**Folding quadcopter with gimbal-mounted thermal and daylight cameras**

**Who and why**
- Inspection and search crews who drive to a site, unpack and fly within minutes. They need heat and daylight pictures from one flight.
- 200 aircraft a year, mid-priced. Cost matters, but a lost camera costs more than a dearer part.

**Size and mass**
- 550 mm class, measured between diagonally opposite rotor axes.
- Folded, with propellers removed: at most 560 × 230 × 320 mm.
- Arms fold and open by hand, without tools or loose parts.
- Take-off mass at most 3.2 kg.

**Flight**
- Runs on 22.2 V lithium packs.
- Hovers at least 18 minutes on 80% of a charge.
- Full thrust at least 1.8 times the weight.
- Dry weather only.

**Cameras**
- Payload 0.15 kg.
- Thermal core: 44.5 mm square, two M2 threads 16 mm apart in its base.
- Daylight camera: 24 × 28 × 14 mm, two M2 threads 16 mm apart in its back.
- View from 45° up to straight down.
- Picture stays level while the aircraft banks 20° to either side.

**Ground**
- Survives a landing at three times its weight.
- Folded, it stands on its own gear on an 8° slope.

**Spares**
- Motors fit by four M3 screws on a 25 mm circle.
- Propellers fit on a 4 mm pilot with two M3 screws 12 mm apart.

**Safety**
- Rotors cannot start until someone enables them at the aircraft; the pilot can stop them by radio.
- A fault in the camera equipment must not cut power to flight control.

## Design

**Thrust, propellers and battery**

I budget 2.8 kg, which weighs 27.5 N. The 550 mm diagonal puts neighbouring rotors 389 mm apart. I choose 340 mm propellers, which leave 49 mm between tips. Smaller ones would be easier to pack, but for the same thrust the ideal power rises as the diameter falls: 280 mm needs 340/280 = 1.21 times as much.

I rate each rotor at 14 N and 0.27 N m at 7,000 rpm. Four give 56 N, 2.04 times the weight. Hover then takes about 4,900 rpm and 0.13 N m. At 14 A, 80% of a 6 Ah pack lasts 4.8/14 h = 20.6 minutes. With 280 mm propellers that drops to 17, below the target.

The motors drive directly, without gears. At 380 rpm/V, 7,000 rpm needs 18.4 V, which the 22.2 V pack can give. The motor is good for 0.2 N m continuously and 0.45 N m at the peak. Hover is well inside that; full thrust is for bursts only. The flux ring is steel, 1.5 mm thick behind the magnets, under a vented aluminium bell. Dry weather lets me leave the motors open.

**Getting 389 mm of rotor spacing into a 230 mm case**

Open, two 41 mm motors 389 mm apart make 430 mm. Folding the arms down fails, because the motor sits 197 mm from its pivot and the arm is only 108.5 mm above the ground. So the arms swing backwards on vertical pivots, the rear pair through 55° and the front pair through 138°. The rear arms go first and the front ones lie outside them. Thrust runs parallel to the pivot, so it never tries to fold an arm.

Each arm is a 16 × 14 mm carbon tube. At the root block full thrust gives 14 N × 176 mm / 166 mm³ = 15 MPa. Such tube bears several hundred, ample even with its dowel hole; the bore carries the leads. The milled 6061 block grips the tube and turns on a spacer post between two plates 21 mm apart. A disc spring presses it with 490 N against a friction washer: 490 N × 0.19 × (3.55 + 2.6) mm is about 0.57 N m, since on the other side the spring's inner edge bears at a radius of 2.6 mm. Nominally that exceeds the rotor's 0.45 N m peak, and also the 0.48 N m of a 0.25 kg arm, taken at the motor, with the aircraft on its side. But 0.19 is assumed, and 0.05 mm more room costs the spring about a fifth of its force; both must be settled before release.

A removable bolt would lock the arm, but it is a loose part to drop in grass. I use a spring pin that snaps into a slot in the top plate. The slot is 0.2 mm wider than the pin, 28 mm from the pivot, so this play alone lets the motor move 1.4 mm. The block has 0.2 mm of air to each plate. At full thrust, 14 N × 197 mm exceeds what the spring holds, 490 N × 4.5 mm, so the block can rock slightly before post and plates take over. This stays open: a wider washer or a stronger spring must hold the block.

**Plates and landing**

Carbon sheet would be stiffer, but it conducts, and it would screen the radio receiver that lies between the plates. I take phenolic laminate, which insulates and routes cleanly, and pay in thickness. A landing at three times the weight puts 82 N on the skids, 41 N a side. Beside each leg bracket a window leaves 31 mm of the loaded strip: 41 N × 60 mm / (31 × 3²/6 mm³) = 53 MPa in a 3 mm bottom plate. At 1.5 mm it would be over 210 MPa, too much for laminate. The top plate stays at 1.5 mm.

The legs are laser-cut 7075, 2.28 mm thick. With all 82 N on one skid, the 25 mm left beside the leg's window sees 82 × 17 / 21.7 = 64 MPa. 7075-T6 yields near 500 MPa, which leaves the leg margin for a skid that catches while drifting. The skids run further behind the legs than ahead of them, because the folded arms move the mass back.

**Two axes for the cameras**

A third, panning axis would add at least 44 g of stator, winding and magnets. The aircraft can yaw instead, so the gimbal only rolls and tilts. Both axes use the same direct-drive motor, 0.06 N m rated. With about 0.34 kg on the roll axis, that holds an imbalance of 0.06/3.3 = 18 mm; the gimbal is balanced, so the torque is there for disturbances.

Steel pins stop tilt at 95° down and 60° up, and roll at 80° one way and 28° the other. Beyond 28° the daylight camera nears the plate above it. The controller stays 3° off the pins. The unit hangs on four rubber balls ahead of the body. Rubber can tear or slip out of its hole, and 0.45 kg would then hang by its leads alone. So a loop of 1 mm steel cord runs through both plates and catches the unit. It has 5 mm of slack, which leaves the rubber free to work, and is crimped shut once the balls are in. The battery sits 50 mm aft: 0.85 kg × 50 mm cancels about two thirds of the gimbal's 0.45 kg × 140 mm, and the rotors trim the rest.

**Power and leads**

The pack feeds one power board through a 90 A plug; the peak is 74 A. Each arm has its own 30 A-peak plug for 18 A. Flight control gets a 5 V converter behind its own fuse. Gimbal, video and lamps share a 12 V converter with a further fuse each, so a camera fault stays there. A button on the deck holds the throttles off, and the radio can cut them. The compass stands on a mast, with its base 157.5 mm above the deck, away from the battery currents. Leads cross the folds in slack loops between the plates. For the camera loom I estimate 193 mm of lead where full travel needs 167.

**Making 200 a year**

At this volume I avoid tooling where I can. Flat laminate is routed, and blocks and gimbal links are milled. Motor parts and posts are turned, and small nylon brackets are printed. Propellers are the main exception: a thin twisted shape, 400 of each hand a year, suits moulding in glass-filled nylon. Tubes, stators, magnets, bearings and most electronics are bought.

Posts and power board go on the bottom plate first, then tray, legs and arms. The power board's leads are connected while it lies open, and the top plate then presses the disc springs down. Controller, mast and the finished nose follow, then propellers and battery. For service the propellers come off with two screws each; reaching the power board means lifting the top plate, which I accept.

**Against the brief**

- Size class: met, 550 mm. Folded size: met, about 502 × 205 × 288 mm with cameras level.
- Folding the arms by hand with no loose parts: met; the friction takes about 3 N at the motor, each pin at most 9 N. Packing still needs a key for the propellers, whose caps and screws come loose. Flying within minutes isn't shown: eight screws go back in, and their thread locker takes hours to set. They need a reusable lock, and unpacking must be timed.
- Mass: 2.8 kg by estimate, to be weighed. Payload: met, the two cameras weigh 0.135 kg; 15 g more, 47 mm off the axis, take 0.007 N m of the motor's 0.06.
- Supply: met, 22.2 V.
- Hover: 20.6 minutes if 14 A is enough, to be tested; 18 minutes allows 16 A. The shafts alone take 4 × 0.13 N m × 513 rad/s = 267 W, or 12 A; motor losses and electronics must still be worked out.
- Thrust: 2.04 times the weight calculated, to be tested.
- View: the gimbal reaches 57° up and 92° down inside the controller's limits; whether the nose plates enter the picture at 45° up is to be tested. A front propeller does enter it, so a clear view there is missed: the daylight camera's line of sight crosses the propeller plane about 153 mm from the rotor's axis, and the blades reach 170 mm. Before release I must clear this view, or the buyer must accept blades in it. Clearing it takes a new place for the daylight camera: its line of sight alone has to move about 18 mm inward, to where the thermal camera sits, and the width of its picture asks for more. The thermal camera's line clears the blades by only 17 mm, so its picture must be checked too. The model that follows still has the blades there. Level picture: met, 25° on the worse side.
- Landing: to be tested. On one skid the bottom plate would reach about 106 MPa, near the laminate's limit; this is the weakest spot. Before release the window beside each bracket must go, which gives 82 × 60 / 69 = 71 MPa. The cell monitor's lead runs through the right one and then needs a small hole ahead of the bracket.
- Slope: about 10° by estimate, to be tested.
- Camera, motor and propeller patterns: met, at 16, 25 and 12 mm.
- Dry weather: met; nothing is sealed, so rain grounds it.
- Safety: provided in the wiring, to be tested.
- Price: not costed; that is due before release.

Bells and propellers must also be balanced on a stand before fitting, which is extra handwork.

design.py (build123d, millimetres) builds the pieces and their assembly, and ends with product, the parts list, where each made piece names the folder of its shop programs. Its other words: bodies: what moves as one, the first standing still; joins: how the copies of a body hold; joints: a tree, each at 0 in the pose drawn; after: joints that move first; holds_by: the pair that keeps a setting, or hand, or load; stops: copies that meet at the end of a range; cables: drawn only; order: each copy with the way it comes from, and how far; show: about six seconds of the product at work; yearly: how many are made in a year; spec: the ratings, loads, sizes and flows of such a product; drives: what moves each axis; tools: tool points with their payload; balances: it walks, flies, swims or balances. Part 1 of 3:

FILE: design.py
"""Folding 550 mm quadcopter with a two-axis gimbal, a thermal camera and a daylight camera. The nose points to -y."""

from math import asin, cos, degrees, radians, sin, sqrt, tan

from build123d import *


# Airframe
WHEELBASE = 550
MOTOR_XY = WHEELBASE / 2 / sqrt(2)
ARM_Z = 108.5
PLATE = 1.5
BELLY_T = 3  # thicker, so that the laminate bears a landing
GAP = 21
FLOOR_Z, ROOF_Z = ARM_Z - GAP / 2, ARM_Z + GAP / 2
BELLY_Z, DECK_Z = FLOOR_Z - BELLY_T, ROOF_Z + PLATE
NOSE_Y, TAIL_Y, WAIST_X = -92, 109, 48.5
FRONT_SWEEP, REAR_SWEEP = -48, 35
POST_D, POST_THREAD = 5, 7.5
WAIST_POST = (41, 13)
WIRE_HOLE = (37, -20)
PAD_R = 3
CLEAR = {2: 2.4, 2.5: 2.9, 3: 3.4}
PITCH = {2: 0.4, 2.5: 0.45, 3: 0.5, 7: 0.75}
FLUSH_D, SUNK = 5.8, 0.1  # countersink for ISO 10642 M2.5, whose head then lies under the face
LEAD_IN, PRESS = 0.3, 0.02

# Arms; x runs outward along the tube
TUBE_D, TUBE_BORE = 16, 14
REACH = 175
TUBE_IN, TUBE_OUT = 27, 27
BLOCK_L, BLOCK_W, BLOCK_H, BLOCK_BLEND, MOUTH = 30, 30, 20.6, 3, 1
FORK_H, FORK_ROOT = 10, 8
PIVOT = (-22, 11)
PIVOT_BORE = 5.1
LOCK, LOCK_SLOT = (-4.5, -11.3), (4.8, 4)  # the slot is long toward the pivot and close across
OVERSWING = 2  # the open stop lies this far past the lock, so that the pin always finds its slot
PLUNGER_D, PLUNGER_L, PLUNGER_COLLAR, PLUNGER_SINK = 5, 15, 5.6, 0.8
PIN_D, PIN_OUT, PIN_STROKE, PIN_GUIDE = 3.8, 3.7, 4, 1.5
PIN_NOSE, PIN_TAPER, PIN_TIP = 2, 35, 0.4  # the tapered nose is longer than the top plate is thick
PINCH = (-4, 11.3)
SLIT, PINCH_SINK = 1, 3
WASHER_D, WASHER_T, WASHER_SINK, PIVOT_SHIM = 9, 1, 0.8, 0.3
DISC_D, DISC_T, DISC_FREE = 12, 0.6, 0.95
DOWEL_D, DOWEL_L, ROOT_DOWEL = 2.5, 4, -14  # one in the block and one in the inner lower clamp keep the motor upright
BUSH_BORE, BUSH_L = 13, 6
CLAMP_X, CLAMP_Y, CLAMP_W, CLAMP_T, CLAMP_GAP = 24, 11, 28, 5, 0.4
MOUNT_L, MOUNT_W, MOUNT_D = 57, 30, 38
MOUNT_T = 1.52
ESC_PLATE = 2.5  # thick enough for countersunk screws
ESC_L, ESC_W, ESC_H, ESC_X, ESC_PAD, ESC_PAD_X = 62, 26, 8, -16, 1.5, -6.5
PHASE_Y, BULLET_D, BULLET_IN, BULLET_OUT = (8, 0, -8), 3.5, 7, 4
TIE_X = (-10, -6.5)
LENS_W, LENS_L, LENS_T, LENS_ASIDE, LENS_EDGE, LENS_WINDOW, WINDOW_DEPTH = 10, 19, 3, -3.5, 1.5, 5, 0.4
LENS_PLUG, LENS_SPIGOT, LAMP_D, LAMP_L = BUSH_BORE - 0.2, 4, 3, 5.3

# Rotor motors
SHAFT_D, SHAFT_BORE, SHAFT_END, SHAFT_TOP = 4, 3.97, -2.2, 31.5
BEARING_D, BEARING_W, BEARING_SEAT, SHIM = 9, 4, 8.99, 0.3  # 684 bearings
CLIP_GROOVE, CLIP_SLOT, CLIP_T = 3.2, 0.7, 0.6
SHOULDER_D, SHOULDER_T, WAVE = 5.5, 0.8, 0.5  # the bell is pressed down to the shoulder, and a wave washer under that preloads the bearings
BASE_D, BASE_T, BASE_PCD, BASE_NOTCH, BASE_WEB = 36, 4, 25, 10, 10
TOWER_D, COLLAR_D, TOWER_BORE, TOWER_H = 12, 14, 7.8, 20.3
BELL_UNDER = TOWER_H + WAVE + SHOULDER_T
STATOR_D, STATOR_H, STATOR_Z, AIR_GAP, TEETH, POLES = 35, 10, 8.5, 0.3, 12, 14
MOTOR_D, RING_Z, RING_TOP = 41, 5.5, 20.6
RING_BORE = 38  # leaves 1.5 of steel behind the magnets, which carries their flux without saturating
SPIGOT_H, SPIGOT_BORE, RIM_T, RIM_H = 1.5, 35.5, 0.8, 1.4
BELL_TOP, CROWN_D, SEAT_D, SEAT_Z = 25, 34, 22, 26.5
VENTS, VENT_R, SPOKE = 6, 15, 3.5
GRUB_Z, GRUB_R = 23.3, 8

# Each bell and each propeller is balanced to G6.3 on a stand before it is fitted, which is not listed
HUB_D, HUB_H, HUB_SCREWS, HUB_PILOT = 24, 10.5, 12, 4.02
CAP_D, CAP_T, CAP_EDGE, CAP_SINK, SINK_D = 25.5, 3.5, 1.2, 2.2, 6.2
BLADE_NOSE, BLADE_TAIL = 0.2, 0.45
# radius, leading edge y and z, trailing edge y and z, crown
BLADE = [(8, 7, 1.4, -7, -3, 3.2), (20, 8.5, 2.4, -10, -3.8, 3.1), (32, 10.5, 3.2, -15, -4.9, 2.8), (44, 12, 3.8, -20.5, -6.1, 2.5),
         (56, 13, 4.2, -23, -6.5, 2.3), (68, 13, 4.3, -19.5, -4.7, 2.1), (80, 12.5, 4.3, -16.5, -3.1, 1.9), (95, 11.5, 4.2, -13.5, -1.6, 1.7),
         (112, 10, 4.1, -11, -0.1, 1.5), (130, 8.5, 4, -9, 0.9, 1.3), (148, 7, 3.9, -7, 1.7, 1.1), (162, 5, 3.7, -5.5, 2.2, 0.9), (170, 1, 3.2, -4, 2.5, 0.7)]

# Landing gear
SKID_X, SKID_Y, SKID_D, SKID_L = 89.5, -10, 8, 200  # drawn out aft, so that the folded aircraft stands on a slope of 10 degrees
TIP_D, TIP_L, TIP_DEPTH, TIP_COLLAR = 22.5, 28, 21, 17
SKID_Z = TIP_D / 2
LEG_LEAN, LEG_OFFSET = 24, 3.5
LEG_T = 2.28
LEG_FOOT, LEG_TOP = 8, 89
SKID_CLAMP_Y, SKID_CLAMP_W, SKID_RING, SKID_CHEEK, SKID_BOLTS = (-54, -26), 12, 15, 3, (12.5, 20)
BRACKET_Y, BRACKET_L, BRACKET_H, BRACKET_X, BRACKET_BEVEL = -21, 46, 15.5, 42, 6
BRACKET_BOLT_X, BRACKET_BOLTS, LEG_BOLTS, LEG_BOLT_UP, LEG_THREAD = 46.5, (-18, 0, 18), (-9, 9), 80.5, 7.5

# Battery and boards
BATTERY, BATTERY_Y, BATTERY_PAD = (52, 145, 54), 50, 4
TRAY_T, TRAY_POST_L, TRAY_POSTS = 2, 10, [(x, y) for y in (-24, 84) for x in (-12, 12)]
TRAY_Z = BELLY_Z - TRAY_POST_L - TRAY_T
STRAP_Y, STRAP_W = (8, 66), 20
BOARD_T, BOARD_SPACER = 1.6, 4
POWER_BOARD, POWER_Y = (56, 80), 13
POWER_HOLES = [(x, y) for y in (-35, 35) for x in (-22.5, 22.5)]
XT90, XT90_POLES, SOCKET_Y, SOCKET_BOLT, XT90_GRIP = (22, 18, 10.5), 11, 99, 14.3, 12
XT30_W, XT30_H, XT30_POLES, XT30_PIN, XT30_FACE, XT30_NOSE, XT30_END = 10.2, 5.2, 5, 1.9, 8, 6, 21.7
BATTERY_PADS, BATTERY_LEAD_HOLE, ARM_SOCKET, LAMP_SOCKET = [(6, 34), (-6, 34)], 3.2, (14.5, 9), (24.5, 22)
POWER_PLUGS = {"controller": (0, 3), "gimbal": (-7, -6), "video": (6.5, -6)}  # JST GH of four contacts, PH of two and GH of five, so that no lead fits another's socket
RECEIVER, RECEIVER_Y = (27, 40, 11), -60
MONITOR, MONITOR_Y, BALANCE_PLUG = (36, 24, 9), -58, (7.5, 19.8, 5.7)  # JST XH, seven pins

# Deck
CONTROLLER, CONTROLLER_Y, CONTROLLER_PAD = (31, 46, 18.5), 5.5, 1.5
FRONT_PLUGS, REAR_PLUGS = (-6, 6, -9.5, 9.5), (-9.5, -6)  # three contacts each: four throttles; safety button and receiver
GH_PITCH, GH_L, GH_H, GH_DEPTH = 1.25, 5.7, 4.15, 4.5  # JST GH
# end of the controller (-1 is the front), x, z and contacts of its other sockets
PORTS = {"radio": (-1, 0, 10.7, 4), "overlay": (-1, 0, 5.3, 4), "supply": (1, 0.5, 5.3, 4), "gimbal": (1, 8.5, 5.3, 4), "antenna": (1, 0.5, 10.7, 6)}
OVERLAY_PORTS = {"cameras": -7.5, "data": 0, "supply and transmitter": 7.5}
BUTTON, BUTTON_D, BUTTON_L = (-18, -44), 7, 9
MAST_Y, MAST_D, MAST_FOOT_H, MAST_BOLT, MAST_SOCKET = 85, 4, 29.5, 6.2, 22
MAST_BORE, MAST_BOLTS = MAST_D + 0.2, [(-MAST_BOLT, MAST_Y), (MAST_BOLT, MAST_Y)]
ANTENNA_Z, ANTENNA_D, PLATFORM_D, PLATFORM_H = 278, 46, 32, 11
RAIL_X, RAIL_W, RAIL_FOOT, RAIL_T, RAIL_END = 22, 6, 4, 6, -124
RAIL_POSTS, RAIL_BOLTS = (-84, -62), (-119, -108)

# Gimbal
NOSE_DECK_Z, DAMPER_H = 133, 17
DAMPER_X, DAMPER_Y, DAMPER_D, DAMPER_NECK, EAR_R = 32.5, (-168, -111), 18, 9, 8.5
DAMPER_PLATE_Z = NOSE_DECK_Z - DAMPER_H - PLATE
CORD_D, CORD_W, CORD_SLACK, CORD_AT = 1, 11, 5, (13, -171)  # catches the gimbal if its dampers fail
CORD_H = DAMPER_H + 2 * PLATE + CORD_SLACK
GIMBAL_BOARD, GIMBAL_BOARD_Y, GIMBAL_HOLES = 46, -143, 38
# Side-entry sockets at the board's edges, where a finger reaches them between the dampers
GIMBAL_PLUGS = {"roll": (-19.6, 6), "command": (-19.6, -6), "tilt": (19.6, 6), "supply": (19.6, -6), "sensor": (-8, -19.6)}
MODULE_Y, MODULE_STRAP_Y, MODULE_STRAP_X = -126, -116, 16
AXIS_Y, AXIS_Z = -149, 65.5
RING_D, RING_T, RING_PCD, RING_BORE_D = 38.5, 4.5, 22, 16
TILT_FACE, ROLL_FACE = 25.5, 50.5
HUB_NEAR, HUB_T, HUB_R = 8.5, 5, 12
HUB_PCD, G_FLANGE_D, G_FLANGE_T, G_PILOT_D, G_PILOT_L, G_SEAT_D = 10.5, 15.5, 4, 3, 2, 2.5
ROLL_RANGE, TILT_RANGE = (-80, 28), (-60, 95)  # past 28 of roll the daylight camera would near the damper plate
STOP_D, STOP_L, STOP_R = 2.5, 12, 16.5
NECK_W, FLANGE_L, FLANGE_T = 18, 22, 5
HANGER_BOLTS = [(x, y) for y in (-116, -108) for x in (-5, 5)]
G_BASE_D, G_TOWER_H, G_LENGTH, G_FLOOR, G_BORE, G_SKIRT = 34, 13.6, 18.5, 3, 36, 0.5
G_STATOR_D, G_STATOR_H, G_STATOR_Z, G_WIRE_R, G_WIRE_HOLE = 30, 7, 6.2, 14, 4
G_BACK_IRON = 1.6  # steel behind the magnets, which carries their flux without saturating
G_CLIP_Z = G_TOWER_H + WAVE
G_LEDGE = G_STATOR_Z + G_STATOR_H + 0.5
CRADLE_END, CRADLE_T = -51, 4.5
CORE, CORE_X, CORE_Y, CORE_DEPTH, CORE_BOLT, CORE_LENS = 44.5, -10.7, -11, 24, 8, (0, 1)
CRADLE_TOP = -18.5
DAY, DAY_AT, DAY_BOLT = (24, 14, 28), (-46.5, -9, 2), 8
POD_SEAT = DAY_AT[2] - DAY[2] / 2
VIDEO_PLUG_Z = POD_SEAT + 25.5
POD_X, POD_BOLTS = (-55, -33.5), [(-42.5, -7), (-42.5, 7)]

LOW = (Align.CENTER, Align.CENTER, Align.MIN)
HIGH = (Align.CENTER, Align.CENTER, Align.MAX)


# ---------------------------------------------------------------- places

def arm_place(side, sweep):
    """On the tube's axis under the motor; side is +1 for the right."""
    heading = sweep if side > 0 else 180 - sweep
    return Location((side * MOTOR_XY, MOTOR_XY if sweep > 0 else -MOTOR_XY, ARM_Z), (0, 0, heading))


def on_root(sweep, x, y, fold=0):
    """A point of a right root block, in plan."""
    p = (arm_place(1, sweep) * Pos(PIVOT[0] - REACH, PIVOT[1]) * Rot(0, 0, fold) * Pos(x - PIVOT[0], y - PIVOT[1])).position
    return (p.X, p.Y)


def both_sides(points):
    return [(side * x, y) for side in (-1, 1) for x, y in points]


def square(pitch, y=0):
    return [(i * pitch / 2, y + j * pitch / 2) for j in (-1, 1) for i in (-1, 1)]


def on_circle(d):
    return square(d / sqrt(2))


# name, side, sweep, blade angle, hand of the propeller (+1 anticlockwise)
ARMS = [("front left", -1, FRONT_SWEEP, 42, 1), ("front right", 1, FRONT_SWEEP, 139, -1),
        ("rear left", -1, REAR_SWEEP, 139, -1), ("rear right", 1, REAR_SWEEP, 34, 1)]
PIVOTS = [on_root(sweep, *PIVOT) for sweep in (FRONT_SWEEP, REAR_SWEEP)]
OPEN_STOPS = [on_root(FRONT_SWEEP, -BLOCK_L - POST_D / 2, -12, -OVERSWING), on_root(REAR_SWEEP, -8, -(BLOCK_W + POST_D) / 2, -OVERSWING)]
FOLD_STOPS = [(x - (BLOCK_W + POST_D) / 2 + PIVOT[1], y + 12) for x, y in PIVOTS]
FRAME_POSTS = [(side * x, y) for row in (PIVOTS, OPEN_STOPS, FOLD_STOPS) for x, y in row for side in (-1, 1)] + both_sides([WAIST_POST])
NOSE_POSTS = both_sides([(RAIL_X, y) for y in RAIL_POSTS])
LOCKS = [on_root(sweep, *LOCK) for sweep in (FRONT_SWEEP, REAR_SWEEP)]
POWER_BOLTS = [(x, POWER_Y + y) for x, y in POWER_HOLES]
PINCH_WAYS = both_sides([on_root(REAR_SWEEP, *PINCH)])  # for a key; the front screws come clear as the arms fold
CLAMP_BOLTS = [(x, y) for x in (-CLAMP_X, CLAMP_X) for y in (-CLAMP_Y, CLAMP_Y)]
DAMPERS = both_sides([(DAMPER_X, y) for y in DAMPER_Y])
DECK_BOLTS = both_sides([(RAIL_X, y) for y in RAIL_BOLTS])
CORD_HOLES = [(CORD_AT[0] + end * (CORD_W + CORD_D) / 2, CORD_AT[1]) for end in (-1, 1)]
BELLY_BOLTS = both_sides([(BRACKET_BOLT_X, BRACKET_Y + y) for y in BRACKET_BOLTS])


def leg_face_x(z):
    """The inner face of the right leg."""
    return SKID_X + (LEG_OFFSET - LEG_T / 2) / cos(radians(LEG_LEAN)) - (z - SKID_Z) * tan(radians(LEG_LEAN))


def rounded(points, radius):
    """A polygon with round corners; a third number in a point is that corner's own radius."""
    with BuildSketch() as shape:
        with BuildLine():
            Polyline(*[p[:2] for p in points], close=True)
        make_face()
        for own in sorted({p[2] if len(p) > 2 else radius for p in points}):
            corners = [Vector(p[:2]) for p in points if (p[2] if len(p) > 2 else radius) == own]
            fillet([v for v in shape.vertices() if any((Vector(v) - c).length < 1e-4 for c in corners)], own)
    face = shape.face()
    return face if face.normal_at().Z > 0 else -face


def outline(half, radius):
    """A plate's edge from its right half."""
    return rounded([*half, *[(-p[0], *p[1:]) for p in reversed(half)]], radius)


def section(points):
    """Half the section of a round piece, as (radius, z)."""
    with BuildSketch(Plane.XZ) as half:
        with BuildLine():
            Polyline(*points, close=True)
        make_face()
    return half.sketch


# ---------------------------------------------------------------- body

def body_outline():
    front = [on_root(FRONT_SWEEP, 1.5, y) for y in (-18, 15.5)]
    rear = [on_root(REAR_SWEEP, 1, y) for y in (-18, 18)]
    return outline([(42, NOSE_Y), (52, -75), *front, (61.5, -7.5), (WAIST_X, 9), (WAIST_X, 50), rear[0], (rear[1][0], TAIL_Y)], 2.5)


def make_top_plate():
    with BuildPart() as plate:
        with BuildSketch():
            add(body_outline())
            for side in (-1, 1):
                for window in ([(49.5, -56), (52.5, -40), (69, -59)], [(24, 71), (35, 62), (43, 73), (35, 81)]):
                    add(rounded([(side * x, y) for x, y in window], 1.6), mode=Mode.SUBTRACT)
                with Locations((side * 37.5, 33)):
                    RectangleRounded(7, 17, 2.5, mode=Mode.SUBTRACT)
                with Locations((side * WIRE_HOLE[0], WIRE_HOLE[1])):
                    RectangleRounded(15, 12, 4, mode=Mode.SUBTRACT)
                with Locations((side * 62.3, -19)):
                    SlotOverall(12, 3, rotation=-side * 61, mode=Mode.SUBTRACT)
                with Locations((side * 16.5, 86)):
                    SlotOverall(14, 5, rotation=90, mode=Mode.SUBTRACT)
                for (x, y), (pivot_x, pivot_y) in zip(LOCKS, PIVOTS):
                    with Locations(Plane((side * x, y), x_dir=(side * (x - pivot_x), y - pivot_y), z_dir=(0, 0, 1))):
                        SlotOverall(*LOCK_SLOT, mode=Mode.SUBTRACT)
            for y, width in ((50, 24), (-62, 18)):  # cable ways
                with Locations((0, y)):
                    RectangleRounded(width, 18, 4, mode=Mode.SUBTRACT)
        extrude(amount=PLATE)
        with Locations(*FRAME_POSTS, *NOSE_POSTS, *PINCH_WAYS, *MAST_BOLTS, *both_sides([(53, -32), on_root(FRONT_SWEEP, -4, -2.5)])):
            Hole(CLEAR[3] / 2)
        with Locations(BUTTON):
            Hole(BUTTON_D / 2 + 0.1)
    return plate.part


def make_bottom_plate():
    with BuildPart() as plate:
        with BuildSketch():
            add(body_outline())
            with Locations((0, 66)):  # lightening windows
                RectangleRounded(28, 22, 5, mode=Mode.SUBTRACT)
            with Locations(*both_sides([(37, 36)])):
                RectangleRounded(9, 24, 4, mode=Mode.SUBTRACT)
            with Locations(*both_sides([(31, -40)])):
                RectangleRounded(12, 22, 4, mode=Mode.SUBTRACT)
        extrude(amount=BELLY_T)
        with Locations(*FRAME_POSTS, *NOSE_POSTS, *BELLY_BOLTS, *PINCH_WAYS, *TRAY_POSTS, *POWER_BOLTS):
            Hole(CLEAR[3] / 2)
        with Locations(*both_sides([(SOCKET_BOLT, SOCKET_Y)])):
            Hole(CLEAR[2.5] / 2)
        with Locations(*MAST_BOLTS):  # a key reaches the mast's screws through these
            Hole(CLEAR[3] / 2)
    return plate.part


def make_spacer_post():
    with BuildPart() as post:
        Cylinder(POST_D / 2, GAP, align=LOW)
        chamfer(post.edges().filter_by(GeomType.CIRCLE), 0.3)
        with Locations(Location((0, 0, GAP)), Location((0, 0, 0), (180, 0, 0))):
            CounterBoreHole(1.25, 1.5, POST_THREAD)  # M3 at each end
    return post.part


def make_tray_post():
    with BuildPart() as post:
        Cylinder(POST_D / 2, TRAY_POST_L, align=LOW)
        chamfer(post.edges().filter_by(GeomType.CIRCLE), 0.3)
        Cylinder(1.5, TRAY_POST_L, align=LOW, mode=Mode.SUBTRACT)  # M3 through
    return post.part


def make_battery_tray():
    with BuildPart() as tray:
        with BuildSketch():
            edge, ear = BATTERY[0] / 2, BATTERY[0] / 2 + 3
            notches = [p for y in STRAP_Y for p in ((ear, y - 15), (edge, y - 11), (edge, y + 11), (ear, y + 15))]
            add(outline([(20, -31), (ear, -20), *notches, (ear, 102), (20, 112)], 2.5))
            with Locations((0, 8), (0, 52)):
                RectangleRounded(26, 30, 5, mode=Mode.SUBTRACT)
        extrude(amount=TRAY_T)
        with Locations(*TRAY_POSTS, *MAST_BOLTS):
            Hole(CLEAR[3] / 2)
    return tray.part


def foam_pad(width, length, thickness):
    with BuildPart() as pad:
        with BuildSketch():
            RectangleRounded(width, length, PAD_R)
        extrude(amount=thickness)
    return pad.part


def make_battery_pad():
    return foam_pad(48, 94, BATTERY_PAD)


def make_controller_pad():
    return foam_pad(28, 42, CONTROLLER_PAD)


def make_esc_pad():
    return foam_pad(43, 24, ESC_PAD)


def make_power_board():
    with BuildPart() as board:
        with BuildSketch():
            RectangleRounded(*POWER_BOARD, 3)
        extrude(amount=BOARD_T)
        with Locations(*POWER_HOLES):
            Hole(1.6)
        with Locations(*BATTERY_PADS):
            Hole(BATTERY_LEAD_HOLE / 2)
        with Locations(*both_sides([(ARM_SOCKET[0], end * ARM_SOCKET[1] + pole * XT30_POLES / 2) for end in (-1, 1) for pole in (-1, 1)])):
            Hole(XT30_PIN / 2)
    return board.part


def make_mast_foot():
    with BuildPart() as foot:
        revolve(section([(0, 0), (10, 0), (10, 10), (9, 11.5), (4.6, 13), (3.3, MAST_FOOT_H), (0, MAST_FOOT_H)]), Axis.Z)
        for plane in (Plane.XZ, Plane.YZ):
            with BuildSketch(plane):
                Polygon((-7.5, 11), (7.5, 11), (7.5, 15), (3.5, MAST_FOOT_H - 1), (-3.5, MAST_FOOT_H - 1), (-7.5, 15), align=None)
            extrude(amount=1, both=True)
        with Locations((0, 0, MAST_FOOT_H)):
            CounterSinkHole(MAST_BORE / 2, MAST_BORE / 2 + 0.3, MAST_SOCKET, 90)
        with Locations((-MAST_BOLT, 0), (MAST_BOLT, 0)):  # pilots for the screws
            Cylinder(1.15, 9.5, align=LOW, mode=Mode.SUBTRACT)
    return foot.part


def make_mast_platform():
    with BuildPart() as platform:
        revolve(section([(0, 0), (PLATFORM_D / 2, 0), (PLATFORM_D / 2, -1.2), (PLATFORM_D / 2 - 2, -2), (4.2, -2), (3.3, -PLATFORM_H), (0, -PLATFORM_H)]), Axis.Z)
        for plane in (Plane.XZ, Plane.YZ):
            with BuildSketch(plane):
                Polygon((-7.5, -1.5), (-3, 1 - PLATFORM_H), (3, 1 - PLATFORM_H), (7.5, -1.5), align=None)
            extrude(amount=0.8, both=True)
        with Locations(Location((0, 0, -PLATFORM_H), (180, 0, 0))):
            CounterSinkHole(MAST_BORE / 2, MAST_BORE / 2 + 0.3, PLATFORM_H - 2, 90)
    return platform.part


def make_nose_rail():
    """Carries the nose deck; z = 0 lies on the top plate."""
    under = NOSE_DECK_Z + PLATE - DECK_Z
    top, heel = under + RAIL_T, RAIL_POSTS[1] + 5
    with BuildPart() as rail:
        with BuildSketch(Plane.YZ) as side:
            Polygon((heel, 0), (heel, RAIL_FOOT), (-90, RAIL_FOOT), (-90, top), (RAIL_END, top), (RAIL_END, under), (-98, under), (-98, 0), align=None)
            fillet([v for v in side.vertices() if RAIL_END < v.X < heel], 2.5)
            fillet([v for v in side.vertices() if (v.X, v.Y) in ((heel, RAIL_FOOT), (RAIL_END, top))], 1.5)
        extrude(amount=RAIL_W / 2, both=True)
        with Locations(*[(0, y) for y in RAIL_POSTS]):
            Hole(CLEAR[3] / 2)
        with Locations(*[(0, y) for y in RAIL_BOLTS]):
            Hole(CLEAR[2.5] / 2)
    return rail.part


# ---------------------------------------------------------------- arms

def block_outline():
    with BuildSketch() as plan:
        Rectangle(BLOCK_L, BLOCK_W, align=(Align.MAX, Align.CENTER))
        fillet(plan.vertices().group_by(Axis.X)[0].sort_by(Axis.Y)[-1], 4)
        fillet(plan.vertices().group_by(Axis.Y)[0].sort_by(Axis.X)[0], 1.5)
        fillet(plan.vertices().group_by(Axis.X)[-1], BLOCK_BLEND)
    return plan.face()


def washer_step():
    """The corner round the pivot, where the washers lie."""
    reach = DISC_D / 2 + 0.2
    with BuildSketch() as step:
        with Locations((PIVOT[0] + reach, PIVOT[1] - reach)):
            RectangleRounded(18, 14, reach, align=(Align.MAX, Align.MIN))
    return step.face()


def make_root_block():
    """Grips the tube and swings on a spacer post; x = 0 is its outer face."""
    with BuildPart() as block:
        extrude(block_outline(), BLOCK_H / 2, both=True)
        with Locations(Plane.YZ):
            CounterSinkHole(TUBE_D / 2, TUBE_D / 2 + MOUTH, TUBE_IN, 90)
            Hole(TUBE_BORE / 2)
        with BuildSketch(Plane.XZ):
            with Locations((-FORK_ROOT - BLOCK_L / 2, 0)):
                SlotOverall(BLOCK_L, FORK_H)
        extrude(amount=BLOCK_W, both=True, mode=Mode.SUBTRACT)
        with Locations((-FORK_ROOT / 2, BLOCK_W / 2, 0)):
            Box(2 * FORK_ROOT, BLOCK_W, SLIT, mode=Mode.SUBTRACT)
        with Locations(PIVOT):
            Hole(PIVOT_BORE / 2)
        for z in (-BLOCK_H / 2, BLOCK_H / 2 - WASHER_SINK):
            with BuildSketch(Plane.XY.offset(z)):
                add(washer_step())
            extrude(amount=WASHER_SINK, mode=Mode.SUBTRACT)
        with Locations(Location((*LOCK, BLOCK_H / 2)), Location((*LOCK, -BLOCK_H / 2), (180, 0, 0))):  # from both sides, so that one block serves left and right
            CounterBoreHole((PLUNGER_D - PRESS) / 2, PLUNGER_COLLAR / 2 + 0.1, PLUNGER_SINK, BLOCK_H / 2)
        with Locations((ROOT_DOWEL, 0, BLOCK_H / 2)):
            Hole((DOWEL_D - PRESS) / 2, BLOCK_H / 2)
        with Locations((*PINCH, BLOCK_H / 2)):
            Hole(1.25)  # M2.5 beyond the slit
            CounterBoreHole(CLEAR[2.5] / 2, 2.5, PINCH_SINK, BLOCK_H / 2)
    return block.part


def clamp_half(hole):
    with BuildPart() as clamp:
        with BuildSketch(Plane.YZ) as face:
            with Locations((0, CLAMP_GAP / 2)):
                Rectangle(CLAMP_W, (GAP - CLAMP_GAP) / 2, align=(Align.CENTER, Align.MIN))
            fillet(face.vertices(), 0.5)
            Circle(TUBE_D / 2, mode=Mode.SUBTRACT)
        extrude(amount=CLAMP_T / 2, both=True)
        with Locations((0, -CLAMP_Y), (0, CLAMP_Y)):
            Hole(hole / 2)
    return clamp.part


def make_upper_clamp():
    return clamp_half(CLEAR[2.5])


def make_lower_clamp():
    with BuildPart() as clamp:
        add(clamp_half(2.5))  # M2.5 through
        Hole((DOWEL_D - PRESS) / 2)
    return clamp.part


def make_motor_plate():
    with BuildPart() as plate:
        with BuildSketch() as plan:
            RectangleRounded(MOUNT_L, MOUNT_W, 4)
            Circle(MOUNT_D / 2)
            fillet([v for v in plan.vertices() if 5 < abs(v.X) < MOUNT_D / 2 and v.Y], 8)
        extrude(amount=MOUNT_T)
        Hole(BEARING_D / 2)  # room for the shaft's clip
        with Locations(*on_circle(BASE_PCD)):
            Hole(CLEAR[3] / 2)
        with Locations(*CLAMP_BOLTS):
            Hole(CLEAR[2.5] / 2)
    return plate.part


def make_esc_plate():
    """z = 0 lies on the clamps; the speed controller is strapped to the other face, where the screws are flush."""
    with BuildPart() as plate:
        with BuildSketch():
            x, y = MOUNT_L / 2, MOUNT_W / 2
            add(outline([(x - 13, -ESC_W / 2), (x - 9, -y), (x, -y, 4), (x, y, 4), (x - 9, y), (x - 13, ESC_W / 2)], 2.5))
            with Locations((-11, 0), (11, 0)):
                RectangleRounded(14, 13, 3, mode=Mode.SUBTRACT)
        extrude(amount=ESC_PLATE)
        with Locations(*[(*p, ESC_PLATE) for p in CLAMP_BOLTS]):
            CounterSinkHole(CLEAR[2.5] / 2, FLUSH_D / 2, counter_sink_angle=90)
    return plate.part


def lens_outline():
    with BuildSketch() as plan:
        with Locations((LENS_ASIDE, 0)):
            SlotOverall(LENS_L, LENS_W, rotation=90)
    return plan.face()


def make_lamp_lens():
    """Plugs one side of the tube's end, about whose axis it is built; the leads leave through the other side."""
    with BuildPart() as lens:
        extrude(lens_outline(), LENS_T)
        fillet(lens.edges().group_by(Axis.Z)[-1], LENS_EDGE)
        with BuildSketch():
            add(lens_outline())
            Circle(LENS_PLUG / 2, mode=Mode.INTERSECT)
        extrude(amount=-LENS_SPIGOT)
        chamfer(lens.edges().group_by(Axis.Z)[0], LEAD_IN)
        with BuildSketch(Plane.XY.offset(LENS_T)):
            with Locations((LENS_ASIDE, 0)):
                RectangleRounded(LENS_WINDOW, LENS_WINDOW, 1)
        extrude(amount=-WINDOW_DEPTH, mode=Mode.SUBTRACT)
        with Locations((LENS_ASIDE, 0, -LENS_SPIGOT)):
            Cylinder(LAMP_D / 2 + 0.05, LAMP_L, align=LOW, mode=Mode.SUBTRACT)  # for a 3 mm LED
    return lens.part


# ---------------------------------------------------------------- motors

def base_section(flange_d, stator_z, height):
    """Flange, stator seat and a bearing seat at each end."""
    seat, bore, tower = BEARING_SEAT / 2, TOWER_BORE / 2, TOWER_D / 2 - 0.02
    return section([(seat + 0.3, 0), (flange_d / 2 - 0.3, 0), (flange_d / 2, 0.3), (flange_d / 2, BASE_T - 0.3), (flange_d / 2 - 0.3, BASE_T), (COLLAR_D / 2, BASE_T),
                    (COLLAR_D / 2, stator_z), (tower, stator_z), (tower, height - 0.3), (tower - 0.3, height), (seat + 0.3, height), (seat, height - 0.3),
                    (seat, height - BEARING_W), (bore, height - BEARING_W), (bore, BEARING_W), (seat, BEARING_W), (seat, 0.3)])


def base_notches():
    with BuildSketch() as notches:
        with PolarLocations(BASE_WEB + 10, 4):
            RectangleRounded(20, BASE_NOTCH, 3.5)
    return notches.sketch


def make_motor_base():
    with BuildPart() as base:
        revolve(base_section(BASE_D, STATOR_Z, TOWER_H), Axis.Z)
        extrude(base_notches(), BASE_T, mode=Mode.SUBTRACT)
        with Locations(*on_circle(BASE_PCD)):
            Hole(1.5)  # M3 on the usual 25 mm circle
    return base.part


def bell_vents():
    with BuildSketch() as vents:
        Circle(MOTOR_D / 2 + 6)
        Circle(VENT_R, mode=Mode.SUBTRACT)
        with PolarLocations(MOTOR_D / 2, VENTS):
            Rectangle(20, SPOKE, mode=Mode.SUBTRACT)
        fillet(vents.vertices(), 1.8)
    return vents.sketch


def make_bell():
    rim, spigot, under = MOTOR_D / 2, RING_BORE / 2 - 0.02, BELL_UNDER
    with BuildPart() as bell:
        revolve(section([(SHAFT_BORE / 2, under + LEAD_IN), (SHAFT_BORE / 2 + LEAD_IN, under), (SPIGOT_BORE / 2, under),
                         (SPIGOT_BORE / 2, RING_TOP - SPIGOT_H), (spigot - 0.3, RING_TOP - SPIGOT_H),
                         (spigot, RING_TOP - SPIGOT_H + 0.3), (spigot, RING_TOP), (rim, RING_TOP), (rim, RING_TOP + RIM_H), (CROWN_D / 2, BELL_TOP),
                         (SEAT_D / 2, BELL_TOP), (SEAT_D / 2, SEAT_Z), (SHAFT_BORE / 2, SEAT_Z)]), Axis.Z)
        with BuildSketch(Plane.XY.offset(RING_TOP + RIM_T)):
            add(bell_vents())
        extrude(amount=SEAT_Z, mode=Mode.SUBTRACT)
        with Locations((-HUB_SCREWS / 2, 0), (HUB_SCREWS / 2, 0)):
            Hole(1.5)  # M3, 12 apart as on standard propellers
        with Locations(Location((0, -VENT_R - 1, GRUB_Z), (90, 0, 0))):
            CounterBoreHole(1, 1.1, VENT_R + 1 - GRUB_R, VENT_R + 1)  # M2 grub screw
    return bell.part


def make_flux_ring():
    with BuildPart() as ring:
        with BuildSketch(Plane.XY.offset(RING_Z)):
            Circle(MOTOR_D / 2)
            Circle(RING_BORE / 2, mode=Mode.SUBTRACT)
        extrude(amount=RING_TOP - RING_Z)
        chamfer(ring.edges().group_by(Axis.Z)[0], 0.3)
    return ring.part


def clip_groove(start):
    return [(SHAFT_D / 2, start), (CLIP_GROOVE / 2, start), (CLIP_GROOVE / 2, start + CLIP_SLOT), (SHAFT_D / 2, start + CLIP_SLOT)]


def make_motor_shaft():
    r, shoulder, under = SHAFT_D / 2, SHOULDER_D / 2, BELL_UNDER - SHOULDER_T
    with BuildPart() as shaft:
        revolve(section([(0, SHAFT_END), (r - LEAD_IN, SHAFT_END), (r, SHAFT_END + LEAD_IN), *clip_groove(-SHIM - CLIP_T), (r, under), (shoulder, under),
                         (shoulder, BELL_UNDER), (r, BELL_UNDER), (r, SHAFT_TOP - LEAD_IN), (r - LEAD_IN, SHAFT_TOP), (0, SHAFT_TOP)]), Axis.Z)
    return shaft.part


def blade_section(row, hand):
    """An aerofoil with a round nose, a nearly flat underside and a thin tail; the mould parts on a narrow land at each edge."""
    _, lead, lead_z, trail, trail_z, crown = row
    a, b, up = Vector(hand * lead, lead_z), Vector(hand * trail, trail_z), Vector(0, 1)
    nose, tail = up * BLADE_NOSE / 2, up * BLADE_TAIL / 2
    with BuildSketch() as foil:
        with BuildLine():
            Line(a + nose, a - nose)
            Bezier(a - nose, a - nose - up * 0.45 * crown, a + (b - a) * 0.2 - nose, b - tail)
            Line(b - tail, b + tail)
            Bezier(b + tail, a + (b - a) * 0.4 + nose + up * 1.5 * crown, a + nose + up * 0.9 * crown, a + nose)
        make_face()
    return foil.sketch


def hub_hollows():
    """Cored pockets and screw holes, all open under the cap."""
    with BuildPart() as hollows:
        with BuildSketch(Plane.XY.offset(HUB_H / 2)):
            with Locations((0, -7), (0, 7)):
                SlotOverall(12, 4.6)
        extrude(amount=2.5 - HUB_H, taper=1)
        with Locations((-HUB_SCREWS / 2, 0), (HUB_SCREWS / 2, 0)):
            Cone(1.6, 1.75, HUB_H)
    return hollows.part


def propeller(hand):
    r, h = HUB_D / 2, HUB_H / 2
    with BuildPart() as prop:
        for row in BLADE:
            with BuildSketch(Plane.YZ.offset(row[0])):
                add(blade_section(row, hand))
        blade = loft()
        add(blade, rotation=(0, 0, 180))
        revolve(section([(0, -h), (SEAT_D / 2, -h), (r - 0.06, -3.6), (r, 0), (r - 0.1, h), (0, h)]), Axis.Z)
        add(hub_hollows(), mode=Mode.SUBTRACT)
        Cylinder(HUB_PILOT / 2, HUB_H, mode=Mode.SUBTRACT)
    return prop.part


def make_propeller_ccw():
    return propeller(1)


def make_propeller_cw():
    return propeller(-1)


def make_propeller_cap():
    with BuildPart() as cap:
        Cylinder(CAP_D / 2, CAP_T, align=LOW)
        chamfer(cap.edges().sort_by(Axis.Z)[-1], CAP_EDGE)
        with Locations((-HUB_SCREWS / 2, 0, CAP_T), (HUB_SCREWS / 2, 0, CAP_T)):
            CounterBoreHole(CLEAR[3] / 2, SINK_D / 2, CAP_SINK)
    return cap.part


def make_gimbal_motor_base():
    with BuildPart() as base:
        revolve(base_section(G_BASE_D, G_STATOR_Z, G_TOWER_H), Axis.Z)
        with Locations(*on_circle(RING_PCD)):
            Hole(1.5)  # M3
        with Locations((0, G_WIRE_R)):
            Hole(G_WIRE_HOLE / 2)
    return base.part


def make_gimbal_bell():
    r, bore, under = RING_D / 2, (G_SEAT_D - PRESS) / 2, G_LENGTH - G_FLOOR
    with BuildPart() as bell:
        revolve(section([(bore, under + LEAD_IN), (bore + LEAD_IN, under), (G_BORE / 2 - 1, under), (G_BORE / 2 - 1, G_LEDGE), (G_BORE / 2, G_LEDGE),
                         (G_BORE / 2, G_SKIRT + 0.3), (G_BORE / 2 + 0.3, G_SKIRT), (r, G_SKIRT), (r, G_LENGTH - 0.6), (r - 0.6, G_LENGTH), (bore, G_LENGTH)]), Axis.Z)
    return bell.part


def make_gimbal_shaft():
    """The next link is screwed to its flange; its neck and an E-clip hold it in the bearings, and the bell is pressed down to its last step."""
    r, pilot, flange, neck, seat = SHAFT_D / 2, G_PILOT_D / 2, G_FLANGE_D / 2, SHOULDER_D / 2, G_SEAT_D / 2
    end, back, step = -HUB_NEAR - G_PILOT_L, G_FLANGE_T - HUB_NEAR, G_LENGTH - G_FLOOR
    with BuildPart() as shaft:
        revolve(section([(0, end), (pilot - LEAD_IN, end), (pilot, end + LEAD_IN), (pilot, -HUB_NEAR), (flange, -HUB_NEAR), (flange, back), (neck, back), (neck, 0), (r, 0),
                         *clip_groove(G_CLIP_Z + CLIP_T - CLIP_SLOT), (r, step - 0.2), (r - 0.2, step), (seat, step), (seat, G_LENGTH - LEAD_IN),
                         (seat - LEAD_IN, G_LENGTH), (0, G_LENGTH)]), Axis.Z)
        with Locations(*[(*p, back) for p in on_circle(HUB_PCD)]):
            Hole(1.25, G_FLANGE_T)  # M2.5
    return shaft.part


# ---------------------------------------------------------------- landing gear

def make_leg():
    """x runs aft and y up the leg, from the skid's axis."""
    fore, aft = SKID_CLAMP_Y[0] - SKID_CLAMP_W / 2, SKID_CLAMP_Y[1] + SKID_CLAMP_W / 2
    top_fore, top_aft = BRACKET_Y - BRACKET_L / 2 - 4, BRACKET_Y + BRACKET_L / 2
    with BuildPart() as leg:
        with BuildSketch():
            add(rounded([(fore, LEG_FOOT), (aft, LEG_FOOT), (aft, 26), (top_aft, 76), (top_aft, LEG_TOP), (top_fore, LEG_TOP), (fore, 40)], 3))
            add(rounded([(-48, 28), (-32, 28), (-21, 54), (-45, 54)], 4), mode=Mode.SUBTRACT)
        extrude(amount=LEG_T / 2, both=True)
        with Locations(*[(x, y) for x in SKID_CLAMP_Y for y in SKID_BOLTS]):
            Hole(CLEAR[2.5] / 2)
        with Locations(*[(BRACKET_Y + x, LEG_BOLT_UP) for x in LEG_BOLTS]):
            Hole(CLEAR[3] / 2)
    return leg.part


def leg_plane(side):
    """z points out of the leg's face."""
    lean = radians(LEG_LEAN)
    return Plane((side * SKID_X, 0, SKID_Z), (0, side, 0), (side * cos(lean), 0, sin(lean)))


BRACKET_Z = BELLY_Z - BRACKET_H
BRACKET_SECTION = [(BRACKET_X, BELLY_Z), (BRACKET_X, BRACKET_Z + BRACKET_BEVEL), (BRACKET_X + BRACKET_BEVEL, BRACKET_Z), (leg_face_x(BRACKET_Z), BRACKET_Z), (leg_face_x(BELLY_Z), BELLY_Z)]
BRACKET_SEATS = [leg_plane(1).from_local_coords((y, LEG_BOLT_UP, LEG_OFFSET - LEG_T / 2)) for y in LEG_BOLTS]


def make_leg_bracket():
    with BuildPart() as bracket:
        with BuildSketch(Plane.XZ):
            Polygon(*BRACKET_SECTION, align=None)
        extrude(amount=BRACKET_L / 2, both=True)
        with Locations(*[Location((BRACKET_BOLT_X, y, BELLY_Z)) for y in BRACKET_BOLTS], *[Plane(seat, z_dir=leg_plane(1).z_dir) for seat in BRACKET_SEATS]):
            CounterBoreHole(1.25, 1.5, LEG_THREAD, LEG_THREAD + 2)  # M3
    return bracket.part


def make_skid_clamp():
    """Its two cheeks are screwed tight on the leg, and the skid is bonded in its ring; x runs along the skid."""
    top = SKID_BOLTS[1] + 4.5
    with BuildPart() as clamp:
        with BuildSketch(Plane.YZ):
            Circle(SKID_RING / 2)
            with Locations((top / 2, LEG_OFFSET)):
                RectangleRounded(top, LEG_T + 2 * SKID_CHEEK, 1.5)
            Circle(SKID_D / 2 + 0.1, mode=Mode.SUBTRACT)
            with Locations((0, LEG_OFFSET)):
                Rectangle(top, LEG_T, align=(Align.MIN, Align.CENTER), mode=Mode.SUBTRACT)
        extrude(amount=SKID_CLAMP_W / 2, both=True)
        with Locations(*[(0, y) for y in SKID_BOLTS]):
            Hole(CLEAR[2.5] / 2)
    return clamp.part


def make_skid_tip():
    """z = 0 is the middle of the ball."""
    r, neck = TIP_D / 2, TIP_L - TIP_D / 2
    with BuildPart() as tip:
        with BuildSketch(Plane.XZ):
            with BuildLine():
                RadiusArc((0, r), (r, 0), r)
                ThreePointArc((r, 0), (r - 0.6, -6), (TIP_COLLAR / 2 + 0.2, -11.5))
                Polyline((TIP_COLLAR / 2 + 0.2, -11.5), (TIP_COLLAR / 2, 1 - neck), (TIP_COLLAR / 2 - 1, -neck), (SKID_D / 2, -neck),
                         (SKID_D / 2, TIP_DEPTH - neck), (0, TIP_DEPTH - neck), (0, r))
            make_face()
        revolve(axis=Axis.Z)
    return tip.part


# ---------------------------------------------------------------- gimbal

def damper_outline():
    (fore, aft), edge, waist = DAMPER_Y, DAMPER_X + EAR_R, 28
    ears = [[(edge, y - EAR_R, EAR_R - 0.5), (edge, y + EAR_R, EAR_R - 0.5)] for y in DAMPER_Y]
    with BuildSketch() as plan:
        add(outline([*ears[0], (waist, fore + EAR_R), (waist, aft - EAR_R), *ears[1]], 4))
        with Locations(*DAMPERS):
            Circle(DAMPER_NECK / 2, mode=Mode.SUBTRACT)
    return plan.sketch


def make_nose_deck():
    with BuildPart() as deck:
        with BuildSketch():
            add(damper_outline())
            with Locations(*both_sides([(MODULE_STRAP_X + 0.5, MODULE_STRAP_Y)])):
                SlotOverall(16, 3, rotation=90, mode=Mode.SUBTRACT)
            with Locations(*both_sides([(21.5, -145)])):
                SlotOverall(14, 4, rotation=90, mode=Mode.SUBTRACT)
        extrude(amount=PLATE)
        with Locations((-12, -165), (0, -165), (12, -165)):
            Hole(CLEAR[3] / 2)
        with Locations(*DECK_BOLTS, *CORD_HOLES):
            Hole(CLEAR[2.5] / 2)
    return deck.part


def make_damper_plate():
    with BuildPart() as plate:
        with BuildSketch():
            add(damper_outline())
            with Locations((0, GIMBAL_BOARD_Y)):
                RectangleRounded(26, 24, 5, mode=Mode.SUBTRACT)
            with Locations(*both_sides([(15, -112)])):
                SlotOverall(13, 7, rotation=90, mode=Mode.SUBTRACT)
        extrude(amount=PLATE)
        with Locations(*HANGER_BOLTS, *CORD_HOLES, *square(GIMBAL_HOLES, GIMBAL_BOARD_Y)):
            Hole(CLEAR[2.5] / 2)
    return plate.part


def make_gimbal_board():
    with BuildPart() as board:
        with BuildSketch():
            RectangleRounded(GIMBAL_BOARD, GIMBAL_BOARD, 3)
        extrude(amount=BOARD_T)
        with Locations(*square(GIMBAL_HOLES)):
            Hole(1.35)
    return board.part


def ring_outline(length, width):
    """The seat of a gimbal motor with its arm, which runs along +y."""
    with BuildSketch() as plan:
        Circle(RING_D / 2)
        Rectangle(width, length, align=(Align.CENTER, Align.MIN))
        fillet([v for v in plan.vertices() if 0 < v.Y < RING_D / 2 and abs(abs(v.X) - width / 2) < 0.01], 7)
    return plan.sketch


HANGER_L = DAMPER_PLATE_Z - AXIS_Z
HANGER_SLOTS = [(0, 17, 11), (-4.5, 33, 17), (4.5, 33, 17)]
YOKE_L = ROLL_FACE - HUB_NEAR
YOKE_SLOTS = [(0, 21, 19)]
YOKE_BAR = TILT_FACE + HUB_R
SLOT_W = 4


def stop_pins(arm, travel):
    """Where two pins in a motor's seat meet the sides of the next link, whose arm points that way at 0."""
    aside = degrees(asin((HUB_R + STOP_D / 2) / STOP_R))
    return [(STOP_R * cos(radians(a)), STOP_R * sin(radians(a))) for a in (arm + travel[0] - aside, arm + travel[1] + aside)]


ROLL_STOPS, TILT_STOPS = stop_pins(180, ROLL_RANGE), stop_pins(0, TILT_RANGE)


def motor_seat(length, width, slots, stops):
    """Built on the motor's face, z = 0; the next link lies toward -z."""
    with BuildPart() as seat:
        with BuildSketch():
            add(ring_outline(length, width))
            for x, y, long in slots:
                with Locations((x, y)):
                    SlotOverall(long, SLOT_W, rotation=90, mode=Mode.SUBTRACT)
        extrude(amount=-RING_T)
        Hole(RING_BORE_D / 2)
        with Locations(*on_circle(RING_PCD)):
            Hole(CLEAR[3] / 2)
        with Locations(*stops):
            Hole((STOP_D - PRESS) / 2)
    return seat.part


def hub_wall(length):
    """Screwed to a gimbal shaft's flange, which lies on z = 0; its arm runs along +y."""
    with BuildPart() as wall:
        with BuildSketch():
            Circle(HUB_R)
            Rectangle(2 * HUB_R, length, align=(Align.CENTER, Align.MIN))
        extrude(amount=-HUB_T)
        CounterSinkHole(G_PILOT_D / 2 + 0.01, G_PILOT_D / 2 + LEAD_IN, HUB_T, 90)
        with Locations(*[Location((*p, -HUB_T), (180, 0, 0)) for p in on_circle(HUB_PCD)]):
            CounterSinkHole(CLEAR[2.5] / 2, FLUSH_D / 2, HUB_T, 90)
    return wall.part


def make_hanger():
    with BuildPart() as hanger:
        add(motor_seat(HANGER_L, NECK_W, HANGER_SLOTS, ROLL_STOPS))
        with Locations((0, HANGER_L, 0)):
            Box(NECK_W, FLANGE_T, FLANGE_L, align=(Align.CENTER, Align.MAX, Align.MAX))
        with Locations(*[Location((x, HANGER_L, y - AXIS_Y - ROLL_FACE), (-90, 0, 0)) for x, y in HANGER_BOLTS]):
            Hole(1.25, FLANGE_T)  # M2.5
    return hanger.part


YOKE_HUB = Plane((0, YOKE_L, -TILT_FACE), (-1, 0, 0), (0, 1, 0))


def make_yoke():
    with BuildPart() as yoke:
        add(motor_seat(YOKE_L, 2 * HUB_R, YOKE_SLOTS, TILT_STOPS))
        with Locations(YOKE_HUB):
            add(hub_wall(TILT_FACE))
    return yoke.part


CRADLE_WALL = TILT_FACE - HUB_NEAR
CRADLE_HUB = Plane((CRADLE_WALL, 0, 0), (0, -1, 0), (1, 0, 0))
CRADLE_BOLTS = [(CORE_X + x, 1) for x in (-CORE_BOLT, CORE_BOLT)] + POD_BOLTS


def make_cradle():
    """Its origin is where the roll and tilt axes cross."""
    under = CRADLE_TOP - CRADLE_T
    with BuildPart() as cradle:
        with BuildSketch(Plane.XY.offset(under)) as floor:
            with Locations((CRADLE_END, 0)):
                Rectangle(CRADLE_WALL - CRADLE_END, 2 * HUB_R, align=(Align.MIN, Align.CENTER))
            fillet(floor.vertices().group_by(Axis.X)[0], 3)
        extrude(amount=CRADLE_T)
        with Locations(CRADLE_HUB):
            add(hub_wall(-under))
        with Locations(*CRADLE_BOLTS):
            Hole(CLEAR[2] / 2)
    return cradle.part

def make_camera_bracket():
    """An open-backed pod: the daylight camera on its face, the video switch inside."""
    left, right = POD_X
    face, seat = DAY_AT[1] + DAY[1] / 2, POD_SEAT
    with BuildPart() as pod:
        with Locations((CRADLE_END, 0, CRADLE_TOP)):
            Box(right - CRADLE_END, 2 * HUB_R - 2, seat - CRADLE_TOP, align=(Align.MIN, Align.CENTER, Align.MIN))
        with BuildSketch(Plane.XZ.offset(-face)) as shell:
            with Locations((left, seat - 2)):
                RectangleRounded(right - left, 34.5, 2, align=Align.MIN)
        extrude(amount=-17)
        with BuildSketch(Plane.XZ.offset(-face - 2)):
            with Locations((left + 1.5, seat)):
                RectangleRounded(right - left - 3, 31, 1, align=Align.MIN)
        extrude(amount=-15, mode=Mode.SUBTRACT)
        with Locations(*[Location((DAY_AT[0], face + 2, DAY_AT[2] + z), (-90, 0, 0)) for z in (-DAY_BOLT, DAY_BOLT)]):
            Hole(CLEAR[2] / 2, 2)
        with Locations((left, 9, VIDEO_PLUG_Z)):  # window for the video plug
            Box(4, 8.4, 6.4, mode=Mode.SUBTRACT)
        with Locations(*[(x, y, CRADLE_TOP) for x, y in POD_BOLTS]):
            Cylinder(0.85, seat - CRADLE_TOP, align=LOW, mode=Mode.SUBTRACT)
    return pod.part


# ---------------------------------------------------------------- bought parts

def tube(d, bore, length):
    with BuildPart() as part:
        Cylinder(d / 2, length, align=LOW)
        if bore:
            Hole(bore / 2)
    return part.part


def make_arm_tube():
    with BuildPart() as arm:
        add(tube(TUBE_D, TUBE_BORE, TUBE_IN + REACH + TUBE_OUT))
        with Locations(*[Plane((0, 0, TUBE_IN + x), z_dir=(1, 0, 0)) for x in (ROOT_DOWEL, REACH - CLAMP_X)]):
            Hole(DOWEL_D / 2 + 0.01)
    return arm.part


def make_skid():
    return tube(SKID_D, SKID_D - 2, SKID_L)


MAST_Z = DECK_Z + MAST_FOOT_H - MAST_SOCKET


def make_mast():
    return tube(MAST_D, 0, ANTENNA_Z - 2 - MAST_Z)


def make_pivot_washer():
    return tube(WASHER_D, POST_D + 0.2, WASHER_T)


def make_pivot_shim():
    return tube(WASHER_D, POST_D + 0.2, PIVOT_SHIM)


def make_disc_spring():
    """At its free height, 0.25 more than it has room for."""
    bore = POST_D / 2 + 0.1
    with BuildPart() as disc:
        revolve(section([(DISC_D / 2, 0), (DISC_D / 2, DISC_T), (bore, DISC_FREE), (bore, DISC_FREE - DISC_T)]), Axis.Z)
    return disc.part


def make_lock_plunger():
    """z = 0 is the top of its collar."""
    r, bore, floor = PLUNGER_D / 2, PIN_D / 2 + 0.02, -2 * PIN_GUIDE - PIN_STROKE
    with BuildPart() as body:
        revolve(section([(0, -PLUNGER_L), (r - LEAD_IN, -PLUNGER_L), (r, LEAD_IN - PLUNGER_L), (r, -PLUNGER_SINK), (PLUNGER_COLLAR / 2, -PLUNGER_SINK), (PLUNGER_COLLAR / 2, 0),
                         (bore, 0), (bore, -PIN_GUIDE), (bore + 0.25, -PIN_GUIDE), (bore + 0.25, floor), (0, floor)]), Axis.Z)
    return body.part


def make_lock_pin():
    """Its shank stands in the top plate's slot. Once a thumb has pressed it flush, the plate's lower edge meets its nose and pushes it on down."""
    r = PIN_D / 2
    tip = r - PIN_NOSE * tan(radians(PIN_TAPER))
    with BuildPart() as pin:
        revolve(section([(0, -2 * PIN_GUIDE), (r + 0.25, -2 * PIN_GUIDE), (r + 0.25, -PIN_GUIDE), (r, -PIN_GUIDE), (r, PIN_OUT - PIN_NOSE),
                         (tip, PIN_OUT), (0, PIN_OUT)]), Axis.Z)
        fillet(pin.edges().filter_by(GeomType.CIRCLE).sort_by(Axis.Z)[-1], PIN_TIP)
    return pin.part


def dowel(d, length):
    """ISO 2338."""
    with BuildPart() as pin:
        Cylinder(d / 2, length, align=LOW)
        chamfer(pin.edges().filter_by(GeomType.CIRCLE), d / 10)
    return pin.part


def make_board_spacer():
    return tube(5, 3.2, BOARD_SPACER)


def make_tube_bush():
    return tube(TUBE_BORE - 0.04, BUSH_BORE, BUSH_L)


def make_lead_grommet():
    return tube(G_WIRE_HOLE, 3, BASE_T)


def make_shim():
    return tube(5.6, SHAFT_D + 0.05, SHIM)


def make_wave_washer():
    return tube(5.6, SHAFT_D + 0.1, WAVE)


def make_bearing_inner():
    return tube(5.6, SHAFT_D, BEARING_W)


def make_bearing_outer():
    return tube(BEARING_D, 6, BEARING_W)


def make_e_clip():
    with BuildPart() as clip:
        with BuildSketch():
            Circle(3.5)
            Circle(CLIP_GROOVE / 2, mode=Mode.SUBTRACT)
            Polygon((0, 1.35), (0, -1.35), (1, -1.35), (4, -1.7), (4, 1.7), (1, 1.35), align=None, mode=Mode.SUBTRACT)
        extrude(amount=CLIP_T)
    return clip.part


def screw(kind, d, length):
    """Cap (ISO 4762), button (ISO 7380) and tapping screws."""
    head, high, key = {("cap", 2): (3.8, 2, 1.5), ("cap", 2.5): (4.5, 2.5, 2), ("cap", 3): (5.5, 3, 2.5), ("button", 2.5): (4.7, 1.4, 1.5),
                       ("button", 3): (5.7, 1.65, 2), ("tapping", 2.2): (4.2, 1.8, 1.5), ("tapping", 2.9): (5.6, 2.4, 2)}[kind, d]
    crown = {"cap": [(head / 2, 0.9 * high), (0.46 * head, high)], "button": [(head / 2, 0.15 * high), (0.42 * head, 0.6 * high), (0.24 * head, high)],
             "tapping": [(head / 2, 0.55 * high), (0.33 * head, high)]}[kind]
    point = [(0.2, -length), (d / 2, 0.8 * d - length)] if kind == "tapping" else [(0.38 * d, -length), (d / 2, 0.12 * d - length)]
    with BuildPart() as part:
        revolve(section([(0, -length), *point, (d / 2, 0), (head / 2, 0), *crown, (0, high)]), Axis.Z)
        with BuildSketch(Plane.XY.offset(high)):
            RegularPolygon(key / 2, 6, major_radius=False)
        extrude(amount=-0.55 * high, mode=Mode.SUBTRACT)
    return part.part


def flush_screw(length):
    """ISO 10642 M2.5; z = 0 is the top of its head."""
    with BuildPart() as part:
        revolve(section([(0, -length), (1, -length), (1.25, 0.25 - length), (1.25, -1.55), (2.8, 0), (0, 0)]), Axis.Z)
        with BuildSketch():
            RegularPolygon(0.75, 6, major_radius=False)
        extrude(amount=-1, mode=Mode.SUBTRACT)
    return part.part


def set_screw(d, length):
    with BuildPart() as part:
        revolve(section([(0, -length), (0.38 * d, -length), (d / 2, 0.12 * d - length), (d / 2, 0), (0, 0)]), Axis.Z)
        with BuildSketch():
            RegularPolygon(d / 4, 6, major_radius=False)
        extrude(amount=-0.5 * d, mode=Mode.SUBTRACT)
    return part.part


def nut(d, flats, height):
    with BuildPart() as part:
        with BuildSketch():
            RegularPolygon(flats / 2, 6, major_radius=False)
            Circle(d / 2, mode=Mode.SUBTRACT)
        extrude(amount=height)
    return part.part


def stator(d, height):
    with BuildPart() as stack:
        with BuildSketch():
            Circle(d / 2)
            Circle(d / 2 - 1, mode=Mode.SUBTRACT)
            with PolarLocations(d / 2, TEETH, start_angle=180 / TEETH):
                Rectangle(4, 1.8, mode=Mode.SUBTRACT)
            with PolarLocations(d / 4 + 3, TEETH):
                Rectangle(d / 2 - 7.4, 2)
            Circle(8.2)
            Circle(TOWER_D / 2, mode=Mode.SUBTRACT)
        extrude(amount=height)
    return stack.part


def winding(d, height, overhang):
    """Twelve coils and the ring of their connections."""
    inner, outer = 8.8, d / 2 - 1.4
    with BuildPart() as coil:
        with BuildSketch(Plane.YZ.offset(inner)):
            with Locations((0, height / 2)):
                RectangleRounded(4.4, height + 2 * overhang, 1.6)
                Rectangle(2, height, mode=Mode.SUBTRACT)
        extrude(amount=outer - inner)
    with BuildPart() as coils:
        with PolarLocations(0, TEETH):
            add(coil.part)
        with BuildSketch(Plane.XY.offset(-0.4)):
            Circle(inner + 1.5)
            Circle(inner + 0.5, mode=Mode.SUBTRACT)
        extrude(amount=-0.8)
    return coils.part


def magnet_ring(d, bore, height, back):
    """Fourteen poles on a carrier."""
    with BuildPart() as ring:
        with BuildSketch():
            Circle(d / 2)
            Circle(bore / 2, mode=Mode.SUBTRACT)
            with PolarLocations(d / 2 - back - 2, POLES):
                Rectangle(4, 1.4, mode=Mode.SUBTRACT)
        extrude(amount=height)
    return ring.part


def make_stator():
    return stator(STATOR_D, STATOR_H)


def make_winding():
    return winding(STATOR_D, STATOR_H, 2.2)


def make_magnets():
    return magnet_ring(RING_BORE - 0.06, STATOR_D + 2 * AIR_GAP, STATOR_H + 1, 0.3)


def make_gimbal_stator():
    return stator(G_STATOR_D, G_STATOR_H)


def make_gimbal_winding():
    return winding(G_STATOR_D, G_STATOR_H, 1.7)


def make_gimbal_magnets():
    return magnet_ring(G_BORE - 0.06, G_STATOR_D + 2 * AIR_GAP, G_STATOR_H + 1, G_BACK_IRON)


def case(size, radius=1):
    with BuildPart() as part:
        Box(*size, align=LOW)
        fillet(part.edges(), radius)
    return part.part


def make_speed_controller():
    with BuildPart() as esc:
        Box(ESC_L, ESC_W, ESC_H, align=LOW)
        fillet(esc.edges().filter_by(Axis.X), 1.5)
        with BuildSketch(Plane.YZ.offset(ESC_L / 2)):  # the two capacitors
            with Locations((-9, 4), (9, 4)):
                Circle(3.5)
        extrude(amount=10)
        with BuildSketch():  # the sleeve bulges over the processor
            with Locations((17.5, 0)):
                RectangleRounded(11, 21, 2)
        extrude(amount=-1, taper=40)
        with BuildSketch(Plane.YZ.offset(-ESC_L / 2)):  # sockets for the phase leads
            with Locations(*[(y, ESC_H / 2) for y in PHASE_Y]):
                Circle((BULLET_D - PRESS) / 2)
        extrude(amount=BULLET_IN + 1, mode=Mode.SUBTRACT)
    return esc.part


def make_phase_plug():
    r = BULLET_D / 2
    with BuildPart() as plug:
        revolve(section([(0, -BULLET_OUT), (1.5, -BULLET_OUT), (r + 0.4, -2), (r + 0.4, 0), (r, 0), (r, BULLET_IN - 0.5), (r - 0.5, BULLET_IN), (0, BULLET_IN)]), Axis.Z)
    return plug.part
